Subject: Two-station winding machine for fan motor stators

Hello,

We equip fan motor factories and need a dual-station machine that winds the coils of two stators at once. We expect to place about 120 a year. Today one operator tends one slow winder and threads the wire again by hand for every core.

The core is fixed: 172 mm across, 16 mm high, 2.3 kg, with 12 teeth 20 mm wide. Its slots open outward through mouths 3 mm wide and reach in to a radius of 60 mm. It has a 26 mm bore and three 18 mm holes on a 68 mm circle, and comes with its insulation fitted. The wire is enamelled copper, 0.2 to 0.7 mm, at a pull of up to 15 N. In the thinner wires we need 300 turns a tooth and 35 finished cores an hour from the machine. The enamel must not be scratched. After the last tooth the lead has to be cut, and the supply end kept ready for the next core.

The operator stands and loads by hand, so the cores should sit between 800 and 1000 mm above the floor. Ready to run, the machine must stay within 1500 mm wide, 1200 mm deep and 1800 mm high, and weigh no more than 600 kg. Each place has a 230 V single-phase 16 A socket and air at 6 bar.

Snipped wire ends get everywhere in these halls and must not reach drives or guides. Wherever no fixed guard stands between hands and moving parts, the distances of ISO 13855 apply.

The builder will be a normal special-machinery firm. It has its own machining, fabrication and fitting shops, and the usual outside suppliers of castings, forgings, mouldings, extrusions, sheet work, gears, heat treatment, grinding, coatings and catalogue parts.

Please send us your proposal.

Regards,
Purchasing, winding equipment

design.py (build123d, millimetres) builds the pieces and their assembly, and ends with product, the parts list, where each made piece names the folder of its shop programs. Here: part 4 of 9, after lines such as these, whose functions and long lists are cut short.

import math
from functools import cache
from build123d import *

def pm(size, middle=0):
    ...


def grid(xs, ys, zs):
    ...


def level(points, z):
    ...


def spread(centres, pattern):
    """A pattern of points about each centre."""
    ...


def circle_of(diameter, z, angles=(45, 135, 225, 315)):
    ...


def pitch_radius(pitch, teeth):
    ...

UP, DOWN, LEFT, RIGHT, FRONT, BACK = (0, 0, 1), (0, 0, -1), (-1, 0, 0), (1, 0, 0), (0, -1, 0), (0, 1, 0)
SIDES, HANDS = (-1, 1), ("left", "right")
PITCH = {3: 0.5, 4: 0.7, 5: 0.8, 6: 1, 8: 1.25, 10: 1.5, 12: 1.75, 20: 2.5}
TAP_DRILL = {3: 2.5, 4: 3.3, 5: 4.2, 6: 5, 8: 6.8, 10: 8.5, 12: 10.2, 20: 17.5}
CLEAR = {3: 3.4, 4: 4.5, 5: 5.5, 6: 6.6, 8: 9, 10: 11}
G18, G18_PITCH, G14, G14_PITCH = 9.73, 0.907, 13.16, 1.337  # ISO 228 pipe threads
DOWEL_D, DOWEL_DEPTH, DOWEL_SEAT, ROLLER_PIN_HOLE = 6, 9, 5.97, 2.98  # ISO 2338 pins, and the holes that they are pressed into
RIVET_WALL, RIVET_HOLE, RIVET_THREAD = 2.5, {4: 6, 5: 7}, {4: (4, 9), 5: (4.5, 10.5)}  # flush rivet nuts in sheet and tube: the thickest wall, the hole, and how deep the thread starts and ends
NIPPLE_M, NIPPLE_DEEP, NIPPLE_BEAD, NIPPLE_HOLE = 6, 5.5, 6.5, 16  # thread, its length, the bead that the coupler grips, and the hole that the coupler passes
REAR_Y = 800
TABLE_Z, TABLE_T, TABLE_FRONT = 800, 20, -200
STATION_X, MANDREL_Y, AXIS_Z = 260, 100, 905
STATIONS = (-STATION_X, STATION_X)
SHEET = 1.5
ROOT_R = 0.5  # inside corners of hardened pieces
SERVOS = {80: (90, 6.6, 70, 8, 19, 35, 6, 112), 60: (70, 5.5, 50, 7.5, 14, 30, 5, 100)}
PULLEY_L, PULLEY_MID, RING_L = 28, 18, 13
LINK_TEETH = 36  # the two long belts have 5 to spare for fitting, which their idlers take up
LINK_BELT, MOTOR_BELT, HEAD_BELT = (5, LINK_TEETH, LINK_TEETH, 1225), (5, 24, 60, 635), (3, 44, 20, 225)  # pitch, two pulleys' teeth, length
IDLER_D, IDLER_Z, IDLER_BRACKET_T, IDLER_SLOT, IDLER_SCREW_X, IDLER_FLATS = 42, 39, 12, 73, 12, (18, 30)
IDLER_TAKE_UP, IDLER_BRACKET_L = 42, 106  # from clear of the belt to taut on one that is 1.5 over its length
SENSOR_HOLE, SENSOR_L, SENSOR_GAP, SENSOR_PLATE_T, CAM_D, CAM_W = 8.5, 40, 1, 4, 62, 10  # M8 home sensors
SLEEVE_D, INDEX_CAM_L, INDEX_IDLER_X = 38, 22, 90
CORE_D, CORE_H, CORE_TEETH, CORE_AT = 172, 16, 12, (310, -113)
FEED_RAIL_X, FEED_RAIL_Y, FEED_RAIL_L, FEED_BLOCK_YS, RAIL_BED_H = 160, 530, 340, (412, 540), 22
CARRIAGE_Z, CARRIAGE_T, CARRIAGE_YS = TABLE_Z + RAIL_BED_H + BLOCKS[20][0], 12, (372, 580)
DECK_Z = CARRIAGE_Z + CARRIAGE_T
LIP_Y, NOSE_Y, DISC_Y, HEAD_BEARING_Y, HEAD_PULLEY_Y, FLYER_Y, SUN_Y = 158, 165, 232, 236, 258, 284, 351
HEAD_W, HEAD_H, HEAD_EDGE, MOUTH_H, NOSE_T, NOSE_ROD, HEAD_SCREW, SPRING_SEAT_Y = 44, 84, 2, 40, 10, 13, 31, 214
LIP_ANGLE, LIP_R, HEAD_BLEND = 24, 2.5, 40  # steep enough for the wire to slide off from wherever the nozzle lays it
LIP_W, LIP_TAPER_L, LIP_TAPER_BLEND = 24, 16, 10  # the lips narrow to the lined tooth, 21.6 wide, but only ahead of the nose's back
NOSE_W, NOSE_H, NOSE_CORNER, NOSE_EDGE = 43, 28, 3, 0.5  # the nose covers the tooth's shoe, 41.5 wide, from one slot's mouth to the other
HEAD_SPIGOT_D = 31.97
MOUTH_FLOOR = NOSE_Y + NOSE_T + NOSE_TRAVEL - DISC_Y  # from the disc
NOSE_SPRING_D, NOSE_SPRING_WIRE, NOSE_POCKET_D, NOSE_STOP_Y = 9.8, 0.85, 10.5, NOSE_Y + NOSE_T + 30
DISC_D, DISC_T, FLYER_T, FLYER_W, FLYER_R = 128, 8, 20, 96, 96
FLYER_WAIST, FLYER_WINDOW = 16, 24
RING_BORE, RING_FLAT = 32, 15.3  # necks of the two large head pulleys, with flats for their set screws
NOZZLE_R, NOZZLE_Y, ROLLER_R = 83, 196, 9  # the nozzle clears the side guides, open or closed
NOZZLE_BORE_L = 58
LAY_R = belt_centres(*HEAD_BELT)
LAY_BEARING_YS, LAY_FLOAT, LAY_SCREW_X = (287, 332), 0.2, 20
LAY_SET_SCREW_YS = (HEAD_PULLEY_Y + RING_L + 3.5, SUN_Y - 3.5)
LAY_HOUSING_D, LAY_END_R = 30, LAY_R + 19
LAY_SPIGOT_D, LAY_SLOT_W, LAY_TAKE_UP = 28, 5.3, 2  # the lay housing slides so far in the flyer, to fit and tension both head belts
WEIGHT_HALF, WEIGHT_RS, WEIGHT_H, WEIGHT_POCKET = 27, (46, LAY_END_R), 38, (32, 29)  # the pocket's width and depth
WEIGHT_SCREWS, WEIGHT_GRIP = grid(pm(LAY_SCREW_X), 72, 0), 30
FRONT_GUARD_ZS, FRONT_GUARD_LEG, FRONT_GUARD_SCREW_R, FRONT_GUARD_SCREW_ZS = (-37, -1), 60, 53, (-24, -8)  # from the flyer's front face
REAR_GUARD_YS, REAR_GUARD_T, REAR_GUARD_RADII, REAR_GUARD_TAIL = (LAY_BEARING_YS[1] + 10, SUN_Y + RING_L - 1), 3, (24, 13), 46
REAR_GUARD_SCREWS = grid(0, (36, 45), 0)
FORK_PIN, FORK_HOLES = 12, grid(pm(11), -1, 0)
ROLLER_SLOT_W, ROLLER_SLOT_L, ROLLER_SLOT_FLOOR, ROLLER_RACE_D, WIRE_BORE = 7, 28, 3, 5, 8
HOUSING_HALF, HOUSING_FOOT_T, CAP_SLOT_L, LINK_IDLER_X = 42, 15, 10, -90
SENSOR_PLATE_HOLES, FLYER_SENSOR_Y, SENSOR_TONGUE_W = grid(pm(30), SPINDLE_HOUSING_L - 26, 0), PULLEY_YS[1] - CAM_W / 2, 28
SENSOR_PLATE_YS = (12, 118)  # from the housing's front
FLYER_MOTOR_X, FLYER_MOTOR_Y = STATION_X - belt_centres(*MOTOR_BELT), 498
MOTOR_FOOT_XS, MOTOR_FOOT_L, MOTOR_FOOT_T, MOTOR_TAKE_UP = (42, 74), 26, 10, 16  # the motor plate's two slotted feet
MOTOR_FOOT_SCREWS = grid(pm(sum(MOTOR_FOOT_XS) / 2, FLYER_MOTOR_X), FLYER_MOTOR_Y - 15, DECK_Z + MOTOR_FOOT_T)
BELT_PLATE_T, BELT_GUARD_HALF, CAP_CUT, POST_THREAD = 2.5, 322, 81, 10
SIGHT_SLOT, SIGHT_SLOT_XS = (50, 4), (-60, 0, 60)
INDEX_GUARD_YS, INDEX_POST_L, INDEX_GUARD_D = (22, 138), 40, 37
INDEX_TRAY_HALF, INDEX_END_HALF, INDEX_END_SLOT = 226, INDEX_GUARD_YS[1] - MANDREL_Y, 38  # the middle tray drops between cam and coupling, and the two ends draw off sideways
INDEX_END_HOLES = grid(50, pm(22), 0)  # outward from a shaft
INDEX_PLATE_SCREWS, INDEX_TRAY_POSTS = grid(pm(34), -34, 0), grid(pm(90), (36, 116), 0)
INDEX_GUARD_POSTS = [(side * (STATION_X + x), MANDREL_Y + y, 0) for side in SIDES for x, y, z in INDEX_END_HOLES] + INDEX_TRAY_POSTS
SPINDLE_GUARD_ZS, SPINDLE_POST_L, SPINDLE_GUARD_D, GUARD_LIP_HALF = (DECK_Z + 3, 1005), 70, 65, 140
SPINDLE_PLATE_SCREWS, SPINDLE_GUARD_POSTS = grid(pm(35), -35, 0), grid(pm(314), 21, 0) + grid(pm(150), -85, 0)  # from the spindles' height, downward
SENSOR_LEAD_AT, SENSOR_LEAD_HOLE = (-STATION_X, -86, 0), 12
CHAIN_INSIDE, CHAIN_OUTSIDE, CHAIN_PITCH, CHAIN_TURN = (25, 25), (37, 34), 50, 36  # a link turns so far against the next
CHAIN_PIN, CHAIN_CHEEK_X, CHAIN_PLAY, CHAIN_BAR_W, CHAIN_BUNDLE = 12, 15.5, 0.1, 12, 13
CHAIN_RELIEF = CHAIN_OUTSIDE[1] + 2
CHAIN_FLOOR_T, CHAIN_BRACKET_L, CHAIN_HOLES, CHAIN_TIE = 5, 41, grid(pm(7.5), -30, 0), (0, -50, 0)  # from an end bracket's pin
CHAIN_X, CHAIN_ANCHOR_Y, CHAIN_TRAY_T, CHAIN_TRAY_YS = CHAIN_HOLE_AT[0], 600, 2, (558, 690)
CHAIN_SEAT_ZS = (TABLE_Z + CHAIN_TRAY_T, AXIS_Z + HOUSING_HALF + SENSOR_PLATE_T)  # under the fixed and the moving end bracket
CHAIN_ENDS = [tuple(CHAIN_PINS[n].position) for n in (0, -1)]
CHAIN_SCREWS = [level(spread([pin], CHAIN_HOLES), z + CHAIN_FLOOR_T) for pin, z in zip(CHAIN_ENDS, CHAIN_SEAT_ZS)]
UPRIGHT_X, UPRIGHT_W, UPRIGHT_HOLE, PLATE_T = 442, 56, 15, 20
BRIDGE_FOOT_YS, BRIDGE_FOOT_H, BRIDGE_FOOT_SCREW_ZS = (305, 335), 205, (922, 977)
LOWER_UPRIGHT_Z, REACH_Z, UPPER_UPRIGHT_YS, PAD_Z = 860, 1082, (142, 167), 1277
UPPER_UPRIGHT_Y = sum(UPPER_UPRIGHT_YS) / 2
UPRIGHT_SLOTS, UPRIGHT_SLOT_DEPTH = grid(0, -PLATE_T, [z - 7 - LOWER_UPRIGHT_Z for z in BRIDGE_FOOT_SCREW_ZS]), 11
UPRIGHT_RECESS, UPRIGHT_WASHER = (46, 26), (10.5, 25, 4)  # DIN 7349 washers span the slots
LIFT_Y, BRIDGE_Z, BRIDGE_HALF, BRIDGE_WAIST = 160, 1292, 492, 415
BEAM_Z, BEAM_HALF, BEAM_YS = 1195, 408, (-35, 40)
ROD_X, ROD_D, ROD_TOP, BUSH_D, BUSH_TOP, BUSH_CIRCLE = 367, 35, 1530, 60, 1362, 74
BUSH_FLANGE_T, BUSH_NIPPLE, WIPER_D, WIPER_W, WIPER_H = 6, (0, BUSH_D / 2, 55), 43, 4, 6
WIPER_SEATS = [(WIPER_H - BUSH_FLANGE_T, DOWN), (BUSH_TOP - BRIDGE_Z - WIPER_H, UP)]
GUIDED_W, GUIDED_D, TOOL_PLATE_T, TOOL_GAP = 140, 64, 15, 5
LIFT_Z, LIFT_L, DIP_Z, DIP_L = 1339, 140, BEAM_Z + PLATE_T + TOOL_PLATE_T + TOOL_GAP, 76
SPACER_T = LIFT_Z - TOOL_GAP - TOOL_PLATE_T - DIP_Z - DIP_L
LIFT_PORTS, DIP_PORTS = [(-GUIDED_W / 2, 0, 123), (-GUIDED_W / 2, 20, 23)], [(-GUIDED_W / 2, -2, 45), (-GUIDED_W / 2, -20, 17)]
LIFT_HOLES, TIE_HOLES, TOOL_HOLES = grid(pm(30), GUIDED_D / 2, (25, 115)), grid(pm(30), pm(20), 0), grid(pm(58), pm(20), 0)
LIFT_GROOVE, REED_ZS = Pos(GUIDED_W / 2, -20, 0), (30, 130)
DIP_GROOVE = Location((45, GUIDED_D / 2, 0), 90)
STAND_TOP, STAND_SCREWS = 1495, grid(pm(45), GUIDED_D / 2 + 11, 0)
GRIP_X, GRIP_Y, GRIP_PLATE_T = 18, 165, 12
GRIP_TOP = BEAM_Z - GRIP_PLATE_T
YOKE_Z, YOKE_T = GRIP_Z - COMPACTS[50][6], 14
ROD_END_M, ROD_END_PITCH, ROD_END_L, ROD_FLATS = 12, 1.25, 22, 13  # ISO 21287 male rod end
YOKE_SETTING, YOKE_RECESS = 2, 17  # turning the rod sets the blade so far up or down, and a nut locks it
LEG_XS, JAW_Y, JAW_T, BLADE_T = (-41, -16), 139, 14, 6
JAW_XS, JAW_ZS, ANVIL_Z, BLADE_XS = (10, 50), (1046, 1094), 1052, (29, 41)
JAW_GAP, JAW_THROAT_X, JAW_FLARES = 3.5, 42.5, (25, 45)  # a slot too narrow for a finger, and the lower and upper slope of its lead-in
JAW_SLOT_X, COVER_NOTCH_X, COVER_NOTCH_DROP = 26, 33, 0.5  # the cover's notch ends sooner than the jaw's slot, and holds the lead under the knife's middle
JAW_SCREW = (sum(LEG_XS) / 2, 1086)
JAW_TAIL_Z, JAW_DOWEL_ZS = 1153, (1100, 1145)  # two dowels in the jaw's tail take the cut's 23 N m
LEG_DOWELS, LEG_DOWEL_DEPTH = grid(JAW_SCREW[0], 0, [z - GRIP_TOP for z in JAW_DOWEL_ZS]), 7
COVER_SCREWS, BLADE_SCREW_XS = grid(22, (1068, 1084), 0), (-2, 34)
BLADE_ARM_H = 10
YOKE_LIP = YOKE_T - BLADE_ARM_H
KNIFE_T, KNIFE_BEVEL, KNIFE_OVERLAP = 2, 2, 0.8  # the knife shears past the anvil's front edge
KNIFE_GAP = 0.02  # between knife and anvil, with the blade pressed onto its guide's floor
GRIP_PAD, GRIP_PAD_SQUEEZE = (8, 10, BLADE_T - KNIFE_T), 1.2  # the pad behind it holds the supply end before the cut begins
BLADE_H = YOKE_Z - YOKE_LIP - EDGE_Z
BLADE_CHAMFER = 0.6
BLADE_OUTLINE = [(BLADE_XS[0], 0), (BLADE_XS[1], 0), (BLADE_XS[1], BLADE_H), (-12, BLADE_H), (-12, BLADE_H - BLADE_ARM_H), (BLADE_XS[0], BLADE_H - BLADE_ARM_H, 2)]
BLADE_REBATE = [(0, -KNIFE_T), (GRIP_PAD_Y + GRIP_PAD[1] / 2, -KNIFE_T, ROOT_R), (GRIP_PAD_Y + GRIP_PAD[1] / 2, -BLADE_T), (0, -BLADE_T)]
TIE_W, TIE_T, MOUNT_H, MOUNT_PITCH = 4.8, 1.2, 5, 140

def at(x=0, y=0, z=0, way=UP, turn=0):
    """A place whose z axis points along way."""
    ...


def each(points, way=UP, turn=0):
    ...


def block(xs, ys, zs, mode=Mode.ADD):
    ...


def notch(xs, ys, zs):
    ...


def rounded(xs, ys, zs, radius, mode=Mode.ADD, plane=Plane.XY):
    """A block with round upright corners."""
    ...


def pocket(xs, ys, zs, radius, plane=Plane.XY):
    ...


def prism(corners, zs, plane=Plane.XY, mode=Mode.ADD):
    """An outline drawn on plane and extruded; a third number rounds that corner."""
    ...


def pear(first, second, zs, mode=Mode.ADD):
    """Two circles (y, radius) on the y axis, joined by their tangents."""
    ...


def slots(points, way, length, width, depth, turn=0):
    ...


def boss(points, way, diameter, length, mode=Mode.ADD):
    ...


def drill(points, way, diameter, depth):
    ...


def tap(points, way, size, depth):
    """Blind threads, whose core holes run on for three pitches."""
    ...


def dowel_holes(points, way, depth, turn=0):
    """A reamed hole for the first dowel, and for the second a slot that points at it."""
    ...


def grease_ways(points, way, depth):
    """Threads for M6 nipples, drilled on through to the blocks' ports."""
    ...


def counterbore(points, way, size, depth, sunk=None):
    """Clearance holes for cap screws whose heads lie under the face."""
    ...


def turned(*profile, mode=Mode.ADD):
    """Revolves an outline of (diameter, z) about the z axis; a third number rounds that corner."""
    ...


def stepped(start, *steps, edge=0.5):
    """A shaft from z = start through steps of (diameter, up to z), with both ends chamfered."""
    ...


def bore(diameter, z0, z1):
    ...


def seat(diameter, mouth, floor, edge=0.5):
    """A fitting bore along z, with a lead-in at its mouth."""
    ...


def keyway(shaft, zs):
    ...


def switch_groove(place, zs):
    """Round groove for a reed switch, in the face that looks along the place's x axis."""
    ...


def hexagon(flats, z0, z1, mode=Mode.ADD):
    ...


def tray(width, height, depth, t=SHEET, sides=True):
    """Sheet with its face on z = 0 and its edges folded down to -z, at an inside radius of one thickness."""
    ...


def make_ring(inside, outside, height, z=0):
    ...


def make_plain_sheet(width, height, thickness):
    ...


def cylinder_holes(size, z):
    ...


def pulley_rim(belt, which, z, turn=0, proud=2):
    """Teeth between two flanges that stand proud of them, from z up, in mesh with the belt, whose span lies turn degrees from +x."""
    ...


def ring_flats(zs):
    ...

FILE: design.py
def make_sensor_plate():
    """On top of the left spindle housing, y = 0 at that one's front. Its tongue holds the home sensor, and its arm the cables and the drag chain's moving end."""
    sensor, tongue, reach = FLYER_SENSOR_Y - CARRIAGE_YS[0], SENSOR_TONGUE_W / 2, CHAIN_X + STATION_X - 22
    front, rear = SENSOR_PLATE_YS
    with BuildPart() as plate:
        corners = [(reach + 60, front), (40, front), (40, rear), (tongue, rear), (tongue, sensor + 13), (-tongue, sensor + 13), (-tongue, rear), (reach, rear), (reach, front + 60)]
        prism([(x, y, 3) for x, y in corners], (0, SENSOR_PLATE_T))
        drill(SENSOR_PLATE_HOLES, UP, CLEAR[4], SENSOR_PLATE_T)
        drill([(x + STATION_X, y - CARRIAGE_YS[0], 0) for x, y, z in CHAIN_SCREWS[1]], UP, 4, SENSOR_PLATE_T)
        drill([(0, sensor, 0)], UP, SENSOR_HOLE, SENSOR_PLATE_T)
    return plate.part


def make_flyer():
    """The long end carries the nozzle, the short end the lay shaft and the balance weight."""
    half = [(22, -FLYER_R, 4), (FLYER_W / 2, 24 - FLYER_R, 4), (FLYER_W / 2, FLYER_WAIST, 4), (30, 45, 10), (30, LAY_R + 10, 4), (22, LAY_END_R, 4)]
    with BuildPart() as flyer:
        prism(half + [(-x, y, r) for x, y, r in half[::-1]], (0, FLYER_T))
        pocket(pm(28), (-68, -FLYER_WINDOW), (0, FLYER_T), 5)
        bore(20, 0, FLYER_T)
        keyway(20, (0, FLYER_T))
        drill([(0, -NOZZLE_R, 0)], UP, 10, FLYER_T)
        tap([(x, y - NOZZLE_R, FLYER_T) for x, y, z in FORK_HOLES] + grid(pm(LAY_SCREW_X), LAY_R, FLYER_T), DOWN, 4, 12)
        tap(WEIGHT_SCREWS, UP, 5, 12)
        slots([(0, LAY_R, 0)], UP, LAY_SPIGOT_D + LAY_TAKE_UP, LAY_SPIGOT_D, FLYER_T, 90)
    return flyer.part

def make_balance_weight():
    """It houses the front lay pulley. Its mass lies forward, opposite the nozzle's, so the flyer is balanced in both planes."""
    (inner, outer), (width, depth) = WEIGHT_RS, WEIGHT_POCKET
    with BuildPart() as weight:
        prism([(-WEIGHT_HALF, inner, 2), (WEIGHT_HALF, inner, 2), (WEIGHT_HALF, outer, 8), (-WEIGHT_HALF, outer, 8)], (-WEIGHT_H, 0))
        slots([(0, LAY_R / 2, 0)], DOWN, LAY_R + width, width, depth, 90)
        counterbore(level(WEIGHT_SCREWS, -WEIGHT_H), UP, 5, WEIGHT_H, WEIGHT_H - WEIGHT_GRIP)
        drill(grid(-WEIGHT_HALF, FRONT_GUARD_SCREW_R, FRONT_GUARD_SCREW_ZS), RIGHT, 4, 2 * WEIGHT_HALF)
    return weight.part


def make_front_belt_guard():
    """A band round the head pulley and its belt, between flyer and disc; its legs lie on the balance weight."""
    with BuildPart() as guard:
        for radius, mode in ((WEIGHT_HALF + SHEET, Mode.ADD), (WEIGHT_HALF, Mode.SUBTRACT)):
            boss([(0, 0, FRONT_GUARD_ZS[0])], UP, 2 * radius, FRONT_GUARD_ZS[1] - FRONT_GUARD_ZS[0], mode)
            block(pm(radius), (0, FRONT_GUARD_LEG), FRONT_GUARD_ZS, mode)
        drill(grid(-WEIGHT_HALF - SHEET, FRONT_GUARD_SCREW_R, FRONT_GUARD_SCREW_ZS), RIGHT, CLEAR[4], 2 * (WEIGHT_HALF + SHEET))
    return guard.part


def make_rear_belt_guard():
    """A pan on the lay housing, round the fixed pulley and its belt; the front cap and the bay screen close it. Its solid tail balances it."""
    (large, small), (start, rim) = REAR_GUARD_RADII, REAR_GUARD_YS
    middle, zs = (0, large + REAR_GUARD_T), (0, rim - start)
    with BuildPart() as guard:
        pear(middle, (LAY_R, small + REAR_GUARD_T), zs)
        pear((-REAR_GUARD_TAIL, small + REAR_GUARD_T), middle, zs)
        pear((0, large), (LAY_R, small), (REAR_GUARD_T, zs[1]), Mode.SUBTRACT)
        bore(40, 0, REAR_GUARD_T)  # passes over the spindle's roller
        drill([(0, LAY_R, 0)], UP, 18, REAR_GUARD_T)
        drill(REAR_GUARD_SCREWS, UP, CLEAR[4], REAR_GUARD_T)
        drill([(0, LAY_R, LAY_SET_SCREW_YS[1] - start)], RIGHT, 4, large)  # for the pulley's set screw
    return guard.part


def make_lock_nut(size, outside, height):
    with BuildPart() as nut:
        stepped(0, (outside, height))
        bore(size, 0, height)
        with PolarLocations(outside / 2, 4):
            Box(4, 4, 2 * height, mode=Mode.SUBTRACT)
    return nut.part


def make_nozzle():
    """z = 0 is the flyer's front face."""
    tip = NOZZLE_Y + 2.5 - FLYER_Y
    with BuildPart() as nozzle:
        stepped(tip, (12, -24), (16, -8), (24, 0), (8, 3), (10, FLYER_T - 1))
        for side in SIDES:  # spanner flats
            notch((side * 11, side * 13), pm(12), (-8, 0))
        turned((8, tip), (8, tip + NOZZLE_BORE_L), (5, tip + NOZZLE_BORE_L + 0.55), (5, FLYER_T), mode=Mode.SUBTRACT)  # the wide end takes the eyelet
    return nozzle.part


@cache
def make_roller_fork():
    """The wire runs along the z axis."""
    with BuildPart() as fork:
        block(pm(16), (-8, 17), (0, 20))
        notch(pm(ROLLER_SLOT_W / 2), (-ROLLER_SLOT_FLOOR, 17), (0, 20))
        drill(FORK_HOLES, UP, CLEAR[4], 20)
        drill([(-16, ROLLER_R, FORK_PIN)], RIGHT, ROLLER_PIN_HOLE, 32)
    return fork.part


@cache
def make_wire_roller():
    """The ceramic rim, with the outer ring of its ball bearing."""
    with BuildPart() as roller:
        turned((20, -3), (20, -2), (2 * ROLLER_R - 0.5, 0), (20, 2), (20, 3))
        bore(ROLLER_RACE_D + 0.2, -3, 3)
    return roller.part


@cache
def make_roller_race():
    """The bearing's inner ring, which is as wide as the slot that it stands in."""
    return make_ring(3, ROLLER_RACE_D, ROLLER_SLOT_W - 0.1, 0.05 - ROLLER_SLOT_W / 2)


@cache
def make_dowel(diameter, length):
    with BuildPart() as pin:
        stepped(0, (diameter, length), edge=0.3)
    return pin.part


def make_lay_housing():
    """It holds both bearings of the lay shaft. Its nose points to the spindle and carries the rear belt guard."""
    mouth, clip, floor, top = [y - FLYER_Y - FLYER_T for y in (FLYER_Y + 0.2, LAY_BEARING_YS[0], LAY_BEARING_YS[1] + 7 + LAY_FLOAT, REAR_GUARD_YS[0])]
    screws = [(x, r - LAY_R, top) for x, r, z in REAR_GUARD_SCREWS]
    nose = screws[0][1]
    with BuildPart() as housing:
        stepped(mouth, (LAY_SPIGOT_D - 0.05, 6))
        rounded(pm(LAY_SCREW_X + 6), (nose - 6, 16), (0, 6), 5)
        pear((nose, 5), (0, LAY_HOUSING_D / 2), (6, top))
        seat(22, mouth, floor)  # H7 for two 608
        bore(23, clip - 1.1, clip)  # DIN 472
        bore(17, 0, top)
        slots(grid(pm(LAY_SCREW_X), 0, 0), UP, LAY_SLOT_W + LAY_TAKE_UP, LAY_SLOT_W, 6, 90)
        tap(screws, DOWN, 4, 10)
    return housing.part


def make_lay_shaft():
    front, rear = LAY_BEARING_YS
    with BuildPart() as shaft:
        stepped(0, *[(d, y - HEAD_PULLEY_Y) for d, y in ((8, front + 5.5), (7.6, front + 7), (11, rear), (7.6, rear + 1.5), (8, SUN_Y + RING_L))])  # 8 k5 for two 608
        for y in LAY_SET_SCREW_YS:  # flats
            notch((3.5, 4), pm(4), pm(3, y - HEAD_PULLEY_Y))
    return shaft.part


@cache
def make_ring_pulley():
    """It has no flanges, so it slides into its belt."""
    with BuildPart() as pulley:
        pulley_rim(HEAD_BELT, 0, 0, 90, -1.5)
        bore(RING_BORE, 0, RING_L)
        drill([(-RING_BORE, 0, RING_L / 2)], RIGHT, 3, 2 * RING_BORE)  # the set screws lie sunk under the teeth
    return pulley.part


def make_lay_pulley(hub_z):
    with BuildPart() as pulley:
        pulley_rim(HEAD_BELT, 1, 0, 90)
        boss([(0, 0, hub_z)], UP, 16, 7)
        bore(8, -7, RING_L + 7)
        drill([(0, 0, hub_z + 3.5)], RIGHT, 3, 8)
    return pulley.part


def make_head_disc():
    hub = HEAD_PULLEY_Y - DISC_Y
    with BuildPart() as disc:
        turned((DISC_D - 6, 0), (DISC_D, 3), (DISC_D, DISC_T - 1), (DISC_D - 2, DISC_T), (44, DISC_T), (44, hub), (31.4, hub), (31.4, hub + 2),
               (RING_BORE, hub + 2), (RING_BORE, hub + RING_L), (RING_BORE - 1, hub + RING_L + 1))
        ring_flats((hub + 2, hub + RING_L + 1))
        seat(32, 0, HEAD_BEARING_Y + 18 - DISC_Y)  # H7 for two 6002
        bore(24, 0, hub + RING_L + 1)
        drill(grid(0, pm(HEAD_SCREW), 0), UP, CLEAR[5], DISC_T)
        drill(grid(0, pm(54), 0), UP, 8, DISC_T)
    return disc.part


def make_head_blank():
    """The head's side view, with its two lips."""
    slope = math.radians(LIP_ANGLE)
    point = LIP_Y - DISC_Y + LIP_R - LIP_R / math.tan(slope / 2)  # where a lip's faces would meet
    half = [(HEAD_H / 2, 0), (HEAD_H / 2, point + (HEAD_H - MOUTH_H) / 2 / math.tan(slope), HEAD_BLEND), (MOUTH_H / 2, point, LIP_R), (MOUTH_H / 2, MOUTH_FLOOR, 5.5)]
    with BuildPart() as blank:
        prism(half + [(-c[0], *c[1:]) for c in half[::-1]], pm(HEAD_W), Plane.YZ)
    return blank.part


def make_winding_head():
    """z = 0 lies on the disc; the wire slides off its two rounded, tapering lips."""
    flank = [(HEAD_W / 2, 0), (HEAD_W / 2, LIP_Y + LIP_TAPER_L - DISC_Y, LIP_TAPER_BLEND), (LIP_W - HEAD_W / 2, LIP_Y - LIP_TAPER_L - DISC_Y)]
    with BuildPart() as head:
        add(make_head_blank())
        prism(flank + [(-c[0], *c[1:]) for c in flank[::-1]], pm(HEAD_H), Plane.XZ, Mode.INTERSECT)
        seams = [e for e in head.edges().filter_by(Axis.Y) if e.center().Z < MOUTH_FLOOR - 1]
        fillet([e for e in head.edges() if abs(e.center().X) > 1 and e.center().Z < -1 and e not in seams], HEAD_EDGE)
        boss([(0, 0, 0)], UP, HEAD_SPIGOT_D, HEAD_BEARING_Y - DISC_Y)  # centres the head and holds the outer rings
        bore(27, 0, 4)
        fillet([e for e in head.edges().filter_by(GeomType.CIRCLE) if e.arc_center.length < 0.01], ROOT_R)
        tap(grid(0, pm(HEAD_SCREW), 0), DOWN, 5, 12)
        with Locations(*each(grid(0, pm(HEAD_SCREW), -12 - 3 * PITCH[5]), DOWN)):  # the drill's points
            Cone(TAP_DRILL[5] / 2, 0, 0.75, align=(Align.CENTER, Align.CENTER, Align.MIN), mode=Mode.SUBTRACT)
        drill(grid(pm(NOSE_ROD), 0, MOUTH_FLOOR), UP, 5.1, -MOUTH_FLOOR)
        drill(grid(pm(NOSE_ROD), 0, NOSE_STOP_Y - DISC_Y), UP, NOSE_POCKET_D, 40)
        bore(NOSE_POCKET_D, MOUTH_FLOOR, SPRING_SEAT_Y - DISC_Y)
        fillet([e for e in head.edges().filter_by(GeomType.CIRCLE) if abs(2 * e.radius - NOSE_POCKET_D) < 0.01 and MOUTH_FLOOR + 1 < e.arc_center.Z < -1], ROOT_R)
    return head.part


def make_nose_block():
    """Hollowed to the core's rim, so that no wire gets between it and the tooth. z = 0 is the bottom of the hollow."""
    with BuildPart() as nose:
        rounded(pm(NOSE_W / 2), pm(NOSE_H / 2), pm(NOSE_T), NOSE_CORNER)
        drill([(0, -NOSE_H, -CORE_D / 2)], BACK, CORE_D, 2 * NOSE_H)
        fillet(nose.faces().sort_by(Axis.Z)[0].edges(), NOSE_EDGE)
        drill(grid(pm(NOSE_ROD), 0, NOSE_T), DOWN, 4, 2 * NOSE_T)
        turned((NOSE_POCKET_D, NOSE_T - 4, ROOT_R), (NOSE_POCKET_D, NOSE_T), mode=Mode.SUBTRACT)
    return nose.part


def make_nose_spring():
    return make_ring(NOSE_SPRING_D - 2 * NOSE_SPRING_WIRE, NOSE_SPRING_D, SPRING_SEAT_Y - NOSE_Y - NOSE_T + 4)


def make_shoulder_screw():
    with BuildPart() as screw:
        stepped(-8, (4, 0), (5, 30), (9, 34), edge=0.3)
        hexagon(3, 31.5, 34, Mode.SUBTRACT)
    return screw.part


@cache
def make_circlip():
    with BuildPart() as clip:
        boss([(0, 0, 0)], UP, 19, 1)
        bore(14.3, 0, 1)
        notch(pm(1), (0, 10), (0, 1))
    return clip.part


def make_motor_plate():
    """Its feet stand beside the motor, where a key reaches their screws from above."""
    foot, (inner, outer) = AXIS_Z - DECK_Z, MOTOR_FOOT_XS
    with BuildPart() as plate:
        half = [(outer, foot), (outer, foot - MOTOR_FOOT_T), (44, -44, 5)]
        prism(half + [(-c[0], *c[1:]) for c in half[::-1]], (0, 12))
        for side in SIDES:
            block((side * inner, side * outer), (foot - MOTOR_FOOT_T, foot), (-MOTOR_FOOT_L, 0))
        bore(SERVOS[80][2], 0, 12)  # servo 80
        drill(circle_of(SERVOS[80][0], 0), UP, 6, 12)
        slots([(x - FLYER_MOTOR_X, foot, y - FLYER_MOTOR_Y) for x, y, z in MOTOR_FOOT_SCREWS], FRONT, CLEAR[6] + MOTOR_TAKE_UP, CLEAR[6], MOTOR_FOOT_T)
    return plate.part


# ---------------------------------------------------------------- belt guards and drag chain

def make_hexagon_post(length):
    with BuildPart() as post:
        hexagon(7, 0, length)
        bore(4, 0, POST_THREAD)
        bore(4, length - POST_THREAD, length)
    return post.part


def post_entry(length, grams):
    return bought(f"hexagon standoff M4 x {length}, tapped at both ends, 7 across flats, steel", "steel", "zinc steel", grams,
                  threads=thread([(0, 0, 0)], UP, 4, POST_THREAD) + thread([(0, 0, length)], DOWN, 4, POST_THREAD))


def make_index_guard_plate():
    """It lies under both index housings, round their caps; the idler's axle passes its slot."""
    with BuildPart() as plate:
        rounded(pm(BELT_GUARD_HALF), INDEX_GUARD_YS, (-BELT_PLATE_T, 0), 3)
        slots(grid(STATIONS, MANDREL_Y + CAP_CUT / 2, 0), DOWN, 2 * CAP_CUT, CAP_CUT, BELT_PLATE_T, 90)
        slots([(INDEX_IDLER_X - STATION_X, MANDREL_Y + 40 - IDLER_SLOT, 0)], DOWN, 22 + IDLER_TAKE_UP, 22, BELT_PLATE_T, 90)
        drill(spread(grid(STATIONS, MANDREL_Y, 0), INDEX_PLATE_SCREWS) + INDEX_GUARD_POSTS, DOWN, CLEAR[4], BELT_PLATE_T)
    return plate.part


def make_index_guard():
    """The middle tray. It faces the floor, so its y runs forward; the belt passes through its two ends."""
    front, rear = INDEX_GUARD_YS
    middle = (front + rear) / 2
    with BuildPart() as guard:
        tray(2 * INDEX_TRAY_HALF, rear - front, INDEX_GUARD_D)
        for side in SIDES:
            notch((side * (INDEX_TRAY_HALF - 2 * SHEET), side * INDEX_TRAY_HALF), pm(INDEX_END_HALF, middle - MANDREL_Y), (-INDEX_GUARD_D, 0))
        drill([(x, middle - y, 0) for x, y, z in INDEX_TRAY_POSTS], DOWN, CLEAR[4], SHEET)
        slots(grid(SIGHT_SLOT_XS, pm(pitch_radius(5, LINK_TEETH), middle - MANDREL_Y), 0), DOWN, *SIGHT_SLOT, SHEET)
    return guard.part


def make_index_guard_end():
    """It covers one pulley, with x outward from the shaft, whose nut turns in the open slot."""
    reach = BELT_GUARD_HALF - STATION_X
    with BuildPart() as guard:
        tray(2 * reach, 2 * INDEX_END_HALF, INDEX_GUARD_D)
        notch((-reach, INDEX_TRAY_HALF + 0.5 - STATION_X), pm(INDEX_END_HALF), (-INDEX_GUARD_D, 0))
        slots([(-reach / 2, 0, 0)], DOWN, reach + INDEX_END_SLOT, INDEX_END_SLOT, SHEET)
        drill(INDEX_END_HOLES, DOWN, CLEAR[4], SHEET)
    return guard.part


def make_spindle_guard_plate():
    """It stands behind both spindle housings, astride their caps, the motor plate and the idler's bracket; y runs down from the spindles."""
    low, top = [AXIS_Z - z for z in SPINDLE_GUARD_ZS]
    zs = (0, BELT_PLATE_T)
    with BuildPart() as plate:
        rounded(pm(BELT_GUARD_HALF), (top, low), zs, 3)
        slots(grid(STATIONS, CAP_CUT / 2, 0), UP, 2 * CAP_CUT, CAP_CUT, BELT_PLATE_T, 90)
        room = MOTOR_TAKE_UP / 2 + 0.5
        half = [(MOTOR_FOOT_XS[1] + room, low), (MOTOR_FOOT_XS[1] + room, low - MOTOR_FOOT_T), (44 + room, -46, 3)]
        prism([(FLYER_MOTOR_X + side * c[0], *c[1:]) for side in SIDES for c in half[::-side]], zs, mode=Mode.SUBTRACT)
        pocket(pm(22, LINK_IDLER_X), (AXIS_Z - DECK_Z - IDLER_BRACKET_L - 2, low + 5), zs, 3)
        pocket(pm(SENSOR_TONGUE_W / 2 + 2, -STATION_X), (-HOUSING_HALF - SENSOR_PLATE_T - 2, 0), zs, 2)
        drill(spread(grid(STATIONS, 0, 0), SPINDLE_PLATE_SCREWS) + SPINDLE_GUARD_POSTS, UP, CLEAR[4], BELT_PLATE_T)
        drill([SENSOR_LEAD_AT], UP, SENSOR_LEAD_HOLE, BELT_PLATE_T)
    return plate.part


def make_spindle_guard():
    """It faces the rear, so its y runs down. The carriage closes it below, but for a lip over the ball screw; the wires enter through its two large holes."""
    low, top = SPINDLE_GUARD_ZS
    half, axis = (top - low) / 2, (low + top) / 2 - AXIS_Z
    with BuildPart() as guard:
        tray(2 * BELT_GUARD_HALF, top - low, SPINDLE_GUARD_D)
        for side in SIDES:
            notch((side * GUARD_LIP_HALF, side * BELT_GUARD_HALF), (half - 2 * SHEET, half), (-SPINDLE_GUARD_D, 0))
            pocket(pm(NIPPLE_HOLE / 2, side * FEED_RAIL_X), pm(13, half), (-SHEET, 0), 3)
        drill(grid(STATIONS, axis, 0), DOWN, 44, SHEET)
        drill([(x, axis + y, 0) for x, y, z in SPINDLE_GUARD_POSTS], DOWN, CLEAR[4], SHEET)
        slots(grid(SIGHT_SLOT_XS, pm(pitch_radius(5, LINK_TEETH), axis), 0), DOWN, *SIGHT_SLOT, SHEET)
    return guard.part


def chain_eyes(y):
    """Leaves the outer cheeks of the joint at y."""
    drill([(-CHAIN_CHEEK_X, y, 0)], RIGHT, CHAIN_RELIEF, 2 * CHAIN_CHEEK_X)
    drill([(-CHAIN_OUTSIDE[0] / 2, y, 0)], RIGHT, CHAIN_PIN + CHAIN_PLAY, CHAIN_OUTSIDE[0])


def chain_pins(y):
    """Leaves the inner cheeks of the joint at y, with their pins."""
    for side in SIDES:
        root = [(side * (CHAIN_CHEEK_X - CHAIN_PLAY), y, 0)]
        drill(root, (side, 0, 0), CHAIN_RELIEF, CHAIN_CHEEK_X)
        boss(root, (side, 0, 0), CHAIN_PIN, CHAIN_OUTSIDE[0] / 2 - CHAIN_CHEEK_X)


def chain_walls(ys, joints):
    """The two side walls, with a round end at each joint."""
    width, height = CHAIN_OUTSIDE
    block(pm(width / 2), ys, pm(height / 2))
    boss(grid(-width / 2, joints, 0), RIGHT, height, width)
    notch(pm(CHAIN_INSIDE[0] / 2), (ys[0] - height, ys[1] + height), pm(height))


def make_chain_link():
    """It turns about the x axis, and carries the next link at y = its pitch."""
    with BuildPart() as link:
        chain_walls((0, CHAIN_PITCH), (0, CHAIN_PITCH))
        chain_pins(0)
        chain_eyes(CHAIN_PITCH)
        for side in SIDES:
            block(pm(CHAIN_INSIDE[0] / 2), pm(CHAIN_BAR_W / 2, CHAIN_PITCH / 2), (side * CHAIN_INSIDE[1] / 2, side * CHAIN_OUTSIDE[1] / 2))
    return link.part


def make_chain_bracket(k):
    """The fixed (0) or moving (1) end, open on top; the cables are tied to its tongue."""
    foot, room = CHAIN_SEAT_ZS[k] - CHAIN_ENDS[k][2], CHAIN_INSIDE[0] / 2
    with BuildPart() as bracket:
        chain_walls((-CHAIN_BRACKET_L, 0), 0)
        (chain_eyes, chain_pins)[k](0)
        block(pm(CHAIN_OUTSIDE[0] / 2), (-CHAIN_BRACKET_L, -CHAIN_RELIEF / 2 - 2), (foot, foot + CHAIN_FLOOR_T + 1))
        notch(pm(room), (-CHAIN_BRACKET_L, 0), (foot + CHAIN_FLOOR_T, 0))
        block(pm(room), (-CHAIN_BRACKET_L, 3 - CHAIN_BRACKET_L), (foot, -CHAIN_BUNDLE / 2))
        block(pm(4), (CHAIN_TIE[1] - 5, -CHAIN_BRACKET_L), (-CHAIN_BUNDLE / 2 - 3, -CHAIN_BUNDLE / 2))
        drill(level(CHAIN_HOLES, foot), UP, CLEAR[4], CHAIN_FLOOR_T)
    return bracket.part


def make_chain_tray():
    """The chain's lower run lies in it, along x."""
    front, rear = CHAIN_TRAY_YS
    with BuildPart() as channel:
        tray(rear - front + 4 * CHAIN_TRAY_T, CHAIN_OUTSIDE[0] + 18, 16, CHAIN_TRAY_T, sides=False)
        drill([(y - (front + rear) / 2, x - CHAIN_X, 0) for x, y, z in CHAIN_SCREWS[0]], DOWN, CLEAR[4], CHAIN_TRAY_T)
    return channel.part


# ---------------------------------------------------------------- overhead unit

def make_bridge_foot():
    half = (BRIDGE_FOOT_YS[1] - BRIDGE_FOOT_YS[0]) / 2
    with BuildPart() as foot:
        block(pm(UPRIGHT_W / 2), pm(half), (0, BRIDGE_FOOT_H))
        tap(grid(pm(UPRIGHT_HOLE), 0, 0), UP, 8, 24)
        drill(grid(0, -half, [z - TABLE_Z for z in BRIDGE_FOOT_SCREW_ZS]), BACK, 10, 2 * half)
    return foot.part


def make_lower_upright():
    height = REACH_Z - LOWER_UPRIGHT_Z
    with BuildPart() as upright:
        block(pm(UPRIGHT_W / 2), (-PLATE_T, 0), (0, height))
        slots(UPRIGHT_SLOTS, BACK, 31, CLEAR[10], PLATE_T, 90)
        slots(UPRIGHT_SLOTS, BACK, *UPRIGHT_RECESS, UPRIGHT_SLOT_DEPTH, 90)
        tap(grid(pm(UPRIGHT_HOLE), -PLATE_T / 2, height), DOWN, 8, 22)
    return upright.part


def make_reach_arm():
    """y = 0 under the upper upright's middle."""
    rear = BRIDGE_FOOT_YS[0] - UPPER_UPRIGHT_Y
    with BuildPart() as arm:
        block(pm(UPRIGHT_W / 2), (UPPER_UPRIGHT_YS[0] - UPPER_UPRIGHT_Y, rear), (0, PLATE_T))
        chamfer(arm.edges().filter_by(Axis.X), 1)
        counterbore(grid(pm(UPRIGHT_HOLE), 0, 0), UP, 8, PLATE_T)
        counterbore(grid(pm(UPRIGHT_HOLE), rear - PLATE_T / 2, PLATE_T), DOWN, 8, PLATE_T)
    return arm.part


def make_upper_upright():
    height = PAD_Z - REACH_Z - PLATE_T
    with BuildPart() as upright:
        block(pm(UPRIGHT_W / 2), [y - UPPER_UPRIGHT_Y for y in UPPER_UPRIGHT_YS], (0, height))
        tap(grid(pm(UPRIGHT_HOLE), 0, 0), UP, 8, 22)
        tap(grid(pm(UPRIGHT_HOLE), 0, height), DOWN, 8, 22)
    return upright.part


def make_bridge_pad():
    with BuildPart() as pad:
        rounded(pm(UPRIGHT_W / 2 - 3), (-17, 45), (0, BRIDGE_Z - PAD_Z), 2)
        drill(grid(pm(UPRIGHT_HOLE), 0, 0), UP, CLEAR[8], BRIDGE_Z - PAD_Z)
    return pad.part


def make_bridge():
    """y = 0 on the guide rods."""
    with BuildPart() as bridge:
        half = [(BRIDGE_WAIST, -50, 3), (BRIDGE_WAIST, -25, 6), (BRIDGE_HALF, -25, 3), (BRIDGE_HALF, 60, 3)]
        prism(half + [(-x, y, r) for x, y, r in half[::-1]], (0, PLATE_T))
        pocket((-GUIDED_W / 2 - 45, GUIDED_W / 2 + 6), pm(GUIDED_D / 2 + 3), (0, PLATE_T), 6)
        drill(grid(pm(ROD_X), 0, 0), UP, BUSH_D, PLATE_T)
        tap([(x + u, v, 0) for x in pm(ROD_X) for u, v, w in circle_of(BUSH_CIRCLE, 0)], UP, 5, 13)
        drill(STAND_SCREWS, UP, CLEAR[8], PLATE_T)
        counterbore(grid(pm(UPRIGHT_HOLE, -UPRIGHT_X) + pm(UPRIGHT_HOLE, UPRIGHT_X), UPPER_UPRIGHT_Y - LIFT_Y, PLATE_T), DOWN, 8, PLATE_T)
    return bridge.part


def make_guide_bush():
    top = BUSH_TOP - BRIDGE_Z
    with BuildPart() as bush:
        stepped(-BUSH_FLANGE_T, (BUSH_CIRCLE + 14, 0), (BUSH_D - 0.02, top), edge=1)
        bore(ROD_D + 0.05, -BUSH_FLANGE_T, top)
        drill(circle_of(BUSH_CIRCLE, 0), DOWN, CLEAR[5], BUSH_FLANGE_T)
        for z, way in WIPER_SEATS:
            drill([(0, 0, z)], way, WIPER_D, WIPER_W)
            drill([(0, 0, z)], way, WIPER_D - 2, WIPER_H)
        bore(ROD_D + 3, *pm(2.75, BUSH_NIPPLE[2]))  # grease groove
        grease_ways([BUSH_NIPPLE], FRONT, (BUSH_D - ROD_D) / 2)
    return bush.part


def make_rod_wiper():
    with BuildPart() as wiper:
        turned((WIPER_D, 0), (WIPER_D, WIPER_W), (ROD_D + 4, WIPER_W), (ROD_D + 1, WIPER_H))
        turned((ROD_D + 1, 0), (ROD_D + 1, WIPER_W), (ROD_D, WIPER_H - 0.5), (ROD_D, WIPER_H), mode=Mode.SUBTRACT)
    return wiper.part


def make_guide_rod():
    with BuildPart() as rod:
        stepped(0, (ROD_D, ROD_TOP - BEAM_Z), edge=1)
    return rod.part


def make_cylinder_stand():
    """y = 0 on the cylinder's back."""
    foot = BRIDGE_Z + PLATE_T
    with BuildPart() as stand:
        block(pm(62), (0, PLATE_T), (0, STAND_TOP - foot))
        tap([(x, y - GUIDED_D / 2, 0) for x, y, z in STAND_SCREWS], UP, 8, 24)
        drill([(x, 0, z + LIFT_Z - foot) for x, y, z in LIFT_HOLES], BACK, CLEAR[8], PLATE_T)
    return stand.part


def guided_body(length, ports):
    """Three-rod cylinder; the rods leave the face z = 0 downward."""
    rounded(pm(GUIDED_W / 2), pm(GUIDED_D / 2), (0, length), 3)
    for x in pm(9):  # grooves for reed switches
        notch(pm(1.5, x), pm(3, -GUIDED_D / 2), (0, length))
    drill(grid((-50, 0, 50), 0, 0), UP, 20.1, length - 6)
    drill(ports, RIGHT, G18, 7.5)


def make_lift_cylinder():
    with BuildPart() as body:
        guided_body(LIFT_L, LIFT_PORTS)
        drill(LIFT_HOLES, FRONT, 8, 16)
        switch_groove(LIFT_GROOVE, (0, LIFT_L))
        drill(grid(0, -GUIDED_D / 2, (15, LIFT_L - 18)), BACK, G18, 6)
        drill(grid(pm(59), -GUIDED_D / 2, LIFT_L / 2), BACK, 11, 8)
    return body.part


@cache
def make_reed_switch():
    """Its foot lies in the cylinder's groove, whose face is x = 0; the lead leaves toward +x."""
    with BuildPart() as switch:
        rounded((0, 14), pm(5), pm(9), 2)
        block((-3, 0), pm(1.4), pm(9))
        boss([(-3, 0, -9)], UP, 4.1, 18)
    return switch.part


def make_dip_cylinder():
    with BuildPart() as body:
        guided_body(DIP_L, DIP_PORTS)
        switch_groove(DIP_GROOVE, (0, DIP_L))
        counterbore(TIE_HOLES, UP, 6, DIP_L)
        drill([(0, -GUIDED_D / 2, 15)], BACK, G18, 6)
        drill(grid(pm(59), -GUIDED_D / 2, DIP_L / 2), BACK, 11, 8)
    return body.part


def make_tool_plate(length, tie_hole):
    with BuildPart() as ram:
        rounded(pm(GUIDED_W / 2 - 1), pm(GUIDED_D / 2 - 1), (-TOOL_GAP - TOOL_PLATE_T, -TOOL_GAP), 3)
        boss(grid((-50, 0, 50), 0, -TOOL_GAP), UP, 20, length - 6 + TOOL_GAP)
        drill(level(TIE_HOLES, -TOOL_GAP), DOWN, tie_hole, TOOL_PLATE_T)
        drill(level(TOOL_HOLES, -TOOL_GAP), DOWN, 8, TOOL_PLATE_T)
    return ram.part


def make_cylinder_spacer():
    with BuildPart() as spacer:
        rounded(pm(GUIDED_W / 2), pm(GUIDED_D / 2 - 1), (0, SPACER_T), 3)
        drill(TIE_HOLES, UP, CLEAR[6], SPACER_T)
    return spacer.part


def gripper_screws(z):
    """The cylinder's four screws and the leg's one, about the gripper's origin."""
    return [(GRIP_X + x, y, z) for x, y, _ in cylinder_holes(50, 0)] + [(JAW_SCREW[0], JAW_Y + 2 - GRIP_Y, z)]


def make_beam():
    """y = 0 on the guide rods."""
    with BuildPart() as beam:
        rounded(pm(BEAM_HALF), BEAM_YS, (0, PLATE_T), 3)
        drill(grid(pm(ROD_X), 0, 0), UP, ROD_D, PLATE_T)
        drill(grid(pm(ROD_X), 0, PLATE_T / 2), FRONT, 10, -BEAM_YS[0])
        counterbore(TOOL_HOLES, UP, 8, PLATE_T)
        counterbore(spread(grid(STATIONS, GRIP_Y - LIFT_Y, 0), gripper_screws(PLATE_T)), DOWN, 8, PLATE_T)
    return beam.part


def make_gripper_plate():
    with BuildPart() as plate:
        rounded((LEG_XS[0] - 2, GRIP_X + 34), pm(36), (0, GRIP_PLATE_T), 2)
        drill(gripper_screws(0), UP, CLEAR[8], GRIP_PLATE_T)
    return plate.part


def make_gripper_leg():
    """z = 0 on top and y = 0 on the jaw's front face, which lies in its rebate."""
    with BuildPart() as leg:
        block(LEG_XS, (-10, JAW_T), (JAW_ZS[1] - 16 - GRIP_TOP, 0))
        notch(LEG_XS, (0, JAW_T), (JAW_ZS[0] - GRIP_TOP, JAW_TAIL_Z + 1 - GRIP_TOP))
        tap([(JAW_SCREW[0], 2, 0)], DOWN, 8, 20)
        dowel_holes(LEG_DOWELS, FRONT, LEG_DOWEL_DEPTH, 90)
        drill([(JAW_SCREW[0], 0, JAW_SCREW[1] - GRIP_TOP)], FRONT, CLEAR[6], 10)
    return leg.part


def jaw_mouth(end, floor=0):
    """The outline of a slot that ends at x = end, with its lead-in on the right."""
    out = JAW_XS[1] + 2
    drop, rise = [(out - JAW_THROAT_X) * math.tan(math.radians(angle)) for angle in JAW_FLARES]
    return [(out, JAW_GAP + rise), (JAW_THROAT_X, JAW_GAP, 3), (end, JAW_GAP, 1.5), (end, floor, 1.5), (JAW_THROAT_X, floor, 3), (out, floor - drop)]

def make_jaw_blank():
    """Its front face is z = 0 and its anvil y = 0."""
    low, top, tail = [z - ANVIL_Z for z in (*JAW_ZS, JAW_TAIL_Z)]
    left, right = JAW_XS
    with BuildPart() as jaw:
        prism([(LEG_XS[1], top, 3), (LEG_XS[1], tail), (LEG_XS[0], tail), (LEG_XS[0], top - 16), (left, top - 16, 3), (left, low, 2), (right, low, 1), (right, top)], (-JAW_T, 0))
        pocket((BLADE_XS[0] - 0.05, BLADE_XS[1] + 0.05), (-BLADE_T - 0.05, 1), (-top, -JAW_GAP / 2), ROOT_R, Plane.XZ)
        pocket((BLADE_XS[0] - 1, BLADE_XS[1] + 1), (-KNIFE_T - 0.05 - KNIFE_GAP, 1), (-JAW_GAP / 2, -low), ROOT_R, Plane.XZ)  # the knife passes here
        drill([(x, z - ANVIL_Z, 0) for x, z, _ in COVER_SCREWS], DOWN, 8, JAW_T)
        drill([(JAW_SCREW[0], JAW_SCREW[1] - ANVIL_Z, 0)], DOWN, 6, JAW_T)
        drill(grid(JAW_SCREW[0], [z - ANVIL_Z for z in JAW_DOWEL_ZS], 0), DOWN, DOWEL_SEAT, JAW_T)
    return jaw.part


def make_fixed_jaw():
    with BuildPart() as jaw:
        add(make_jaw_blank())
        prism(jaw_mouth(JAW_SLOT_X), (-JAW_T, 0), mode=Mode.SUBTRACT)
    return jaw.part


def make_jaw_cover():
    with BuildPart() as cover:
        rounded(JAW_XS, [z - ANVIL_Z for z in JAW_ZS], (0, 3), 1)
        prism(jaw_mouth(COVER_NOTCH_X, -COVER_NOTCH_DROP), (0, 3), mode=Mode.SUBTRACT)
        drill([(x, z - ANVIL_Z, 0) for x, z, _ in COVER_SCREWS], UP, CLEAR[8], 3)
    return cover.part


def make_blade():
    """Its edge is y = 0, and is bevelled in front, so that the wire presses it toward the anvil. The pad lies in the rebate behind it."""
    with BuildPart() as blade:
        prism(BLADE_OUTLINE, (-BLADE_T, -0.05))
        chamfer([e for e in blade.edges().group_by(Axis.Z)[0] if e.center().Y > 1], BLADE_CHAMFER)  # clears the guide's corners
        prism(BLADE_REBATE, BLADE_XS, Plane.YZ, Mode.SUBTRACT)
        prism([(0, -KNIFE_T), (KNIFE_BEVEL, 0), (0, 0)], BLADE_XS, Plane.YZ, Mode.SUBTRACT)
        drill(grid(BLADE_SCREW_XS, BLADE_H - BLADE_ARM_H / 2, 0), DOWN, CLEAR[4], BLADE_T)
    return blade.part


def make_grip_pad():
    return make_plain_sheet(*GRIP_PAD)


def make_blade_yoke():
    """It is screwed onto the cylinder's rod, z = 0 on top. Its lip pushes the blade."""
    xs, front = (-12 - GRIP_X, BLADE_XS[1] - GRIP_X), JAW_Y + BLADE_T - GRIP_Y
    with BuildPart() as yoke:
        block(xs, (front, 13), (-YOKE_T, 0))
        block(xs, (front - BLADE_T, front), (-YOKE_LIP, 0))
        bore(ROD_END_M, -YOKE_T, 0)
        bore(YOKE_RECESS, -YOKE_SETTING, 0)
        tap(grid([x - GRIP_X for x in BLADE_SCREW_XS], front, BLADE_ARM_H / 2 - YOKE_T), BACK, 4, 10)
    return yoke.part


# ---------------------------------------------------------------- ties

def loop_centre(width, height, bundle, along=None):
    """Where a double tie holds its bundle: beside the bar's +x face, or over its +y face at x = along."""
    return (width / 2 + TIE_T + bundle / 2, 0, 0) if along is None else (along, height / 2 + TIE_T + bundle / 2, 0)


def make_double_tie(width, height, bundle, along=None):
    """One loop round a bar along z, and one round the bundle."""
    x, y, z = loop_centre(width, height, bundle, along)
    with BuildPart() as tie:
        rounded(pm(width / 2 + TIE_T), pm(height / 2 + TIE_T), pm(TIE_W / 2), TIE_T)
        boss([(x, y, -TIE_W / 2)], UP, bundle + 1.8 * TIE_T, TIE_W)
        block(pm(3, x), pm(2.5, y + bundle / 2 + 2.5), pm(TIE_W / 2 + 1.5))
        notch(pm(width / 2), pm(height / 2), pm(TIE_W))
        drill([(x, y, -TIE_W)], UP, bundle, 2 * TIE_W)
    return tie.part


def make_tie_mount():
    """The bundle lies along x."""
    with BuildPart() as mount:
        rounded(pm(9.5), pm(9.5), (0, 1.5), 2)
        block(pm(5), pm(3), (0, MOUNT_H))
        notch(pm(3), pm(3), (1.5, MOUNT_H - 1.5))
    return mount.part


# ---------------------------------------------------------------- parts list

CREAM, BLACK, YELLOW = "#d6d3bc paint", "#0c0c0e paint", "yellow paint"
S235, DC01, DX51D, C45, CRMO, O1 = "mild steel S235", "steel DC01", "galvanised steel DX51D", "steel C45", "alloy steel 42CrMo4", "tool steel O1"
AL6061, AL6063, PU = "aluminium 6061-T6", "aluminium 6063-T6", "rubber PU"
STAINLESS, FREE_CUTTING, SHAFT_STEEL, BRONZE = "stainless steel 303", "free-cutting steel 11SMnPb30", "hardened shaft steel", "bronze CuSn12"
PLACES, NAMES, COUNTS, MOUNTS, RIVETS = {}, {}, {}, {}, {}


def copies(name, shape, places, part=None):
    """A standard part that serves in several places stands once in the parts list, as part, and its copies are numbered on."""
    PLACES[name], part = places if isinstance(places, list) else [places], part or name
    NAMES[name] = [f"{part}-{COUNTS.get(part, 0) + n + 1}" for n in range(len(PLACES[name]))]
    COUNTS[part] = COUNTS.get(part, 0) + len(PLACES[name])
    return [place * shape for place in PLACES[name]]


def every(*names):
    return [copy for name in names for copy in NAMES[name]]


def numbered(name, *numbers):
    return [f"{name}-{n}" for n in numbers]


def share(k, *names):
    """The copies of the left (0) or right (1) station or side."""
    return [copy for name in names for n, copy in enumerate(every(name)) if 2 * n // len(PLACES[name]) == k]


def rivets_in(*names):
    """The rivet nuts that are set in these pieces."""
    return [copy for nut, seats in RIVETS.items() for copy, (holder, place) in zip(every(nut), seats) if holder.rpartition("-")[0] in names]


def over_rivets(grip, *names):
    """The places of screws that clamp this thickness onto those nuts."""
    return [place * at(z=grip) for seats in RIVETS.values() for holder, place in seats if holder.rpartition("-")[0] in names]


def rivet_entry(size, grams):
    start, length = RIVET_THREAD[size]
    return bought(f"blind rivet nut M{size}, knurled, small countersunk head, hole {RIVET_HOLE[size]}, grip 0.5 to 3, steel", "mild steel", "zinc steel", grams,
                  threads=thread([(0, 0, -start)], DOWN, size, length - start), set=True)


def pairs(name, holder, how):
    """Joins each copy of a piece to the copy of holder that carries it."""
    return [[copy, every(holder)[n * len(PLACES[holder]) // len(PLACES[name])], how] for n, copy in enumerate(every(name))]


def mounts_on(*holders):
    """The tie mounts that stick on these pieces."""
    return [copy for copy, (holder, place) in zip(every("Tie mount"), MOUNTS.values()) if holder in every(*holders)]


def heading(place, axis=UP):
    """Where an axis of a place points in the machine."""
    return tuple(round(v, 6) + 0.0 for v in (place * Pos(axis)).position - place.position)


def made(folder, material, finish, **more):
    return {"folder": folder, "material": material, "finish": finish, **more}


def bought(name, material, finish, grams, **more):
    return {"bought": name, "material": material, "finish": finish, "grams": grams, **more}


def standard(name, finish=None):
    return {"bought": name, "finish": finish} if finish else {"bought": name}


def thread(points, way, size, depth, pitch=None, male=False):
    return [{"male": male, "d": size, "pitch": pitch or PITCH[size], "from": p, "to": tuple(Vector(p) + Vector(way) * depth)} for p in points]


def joint(name, kind, parent, place, axis=UP, moves=None, **more):
    """A joint on an axis of a place; it moves the body of its own name."""
    return {"name": name, "type": kind, "on": parent, "moves": moves or name, "at": tuple(place.position), "axis": heading(place, axis), **more}


def put(what, way=None, travel=50, **more):
    """One step of the assembly: every copy of a piece, one copy, a group, or a list of copies."""
    what = what if isinstance(what, list) else every(what) if what in PLACES else [what]
    return {"put": what, "from": way, "travel": travel, **more} if way else {"put": what, **more}


def placed(wanted, k):
    """Name, copy and place of whole pieces or single copies, on side k if that is given."""
    return [(name, copy, place) for item in wanted for name in PLACES for copy, place in zip(NAMES[name], PLACES[name])
            if item in (name, copy) and (k is None or copy in share(k, name))]


def axial(*names, k=None, axis=UP, travel=50, singly=False):
    """Steps in which each copy comes in along an axis of its own, as a screw does."""
    steps = {}
    for name, copy, place in placed(names, k):
        steps.setdefault((copy if singly else name, heading(place, axis)), []).append(copy)
    return [put(some, way, travel) for (name, way), some in steps.items()]


def twisted(*names, k=None):
    """Steps in which hammer heads drop into their slots and make a quarter turn."""
    return [put(copy, heading(place), 15, turn={"at": tuple(place.position), "axis": heading(place), "angle": 90}) for name, copy, place in placed(names, k)]


def from_behind(copy, place, z):
    """A step in which a copy comes in through the open rear at this height, and then along its own axis."""
    lift = Vector(heading(place)) * 120
    return put(copy, path=[tuple(lift), (0, 0, z - place.position.Z - lift.Z), (0, REAR_Y, 0)])


def bearing(name, number, way, travel):
    return put([f"{name} outer ring-{number}", f"{name} inner ring-{number}"], way, travel)


def group(name, way, travel, *steps, **more):
    """What is built aside, and then goes in as one."""
    return [{"group": name, "steps": list(steps)}, put("@" + name, way, travel, **more)]


# ---------------------------------------------------------------- hoses and cables

SAFE_STOP_NETS = ("STO A", "0V", "STO B", "SS1")
ROUND_PINS = {"brown": 1, "blue": 3, "black": 4, "white": 2, "grey": 5}  # M8 and M12 plugs, IEC 60947-5-2: +24 V on pin 1, 0 V on pin 3; a three-pole M8 has no pin 2


def end(copy, by, point, out, **more):
    """A harness end, given in the coordinates of the piece that it is on."""
    name, _, number = copy.rpartition("-")
    place = PLACES[name][int(number) - 1]
    return {"on": copy, "by": by, "at": tuple((place * Pos(point)).position), "out": heading(place, out), **more}
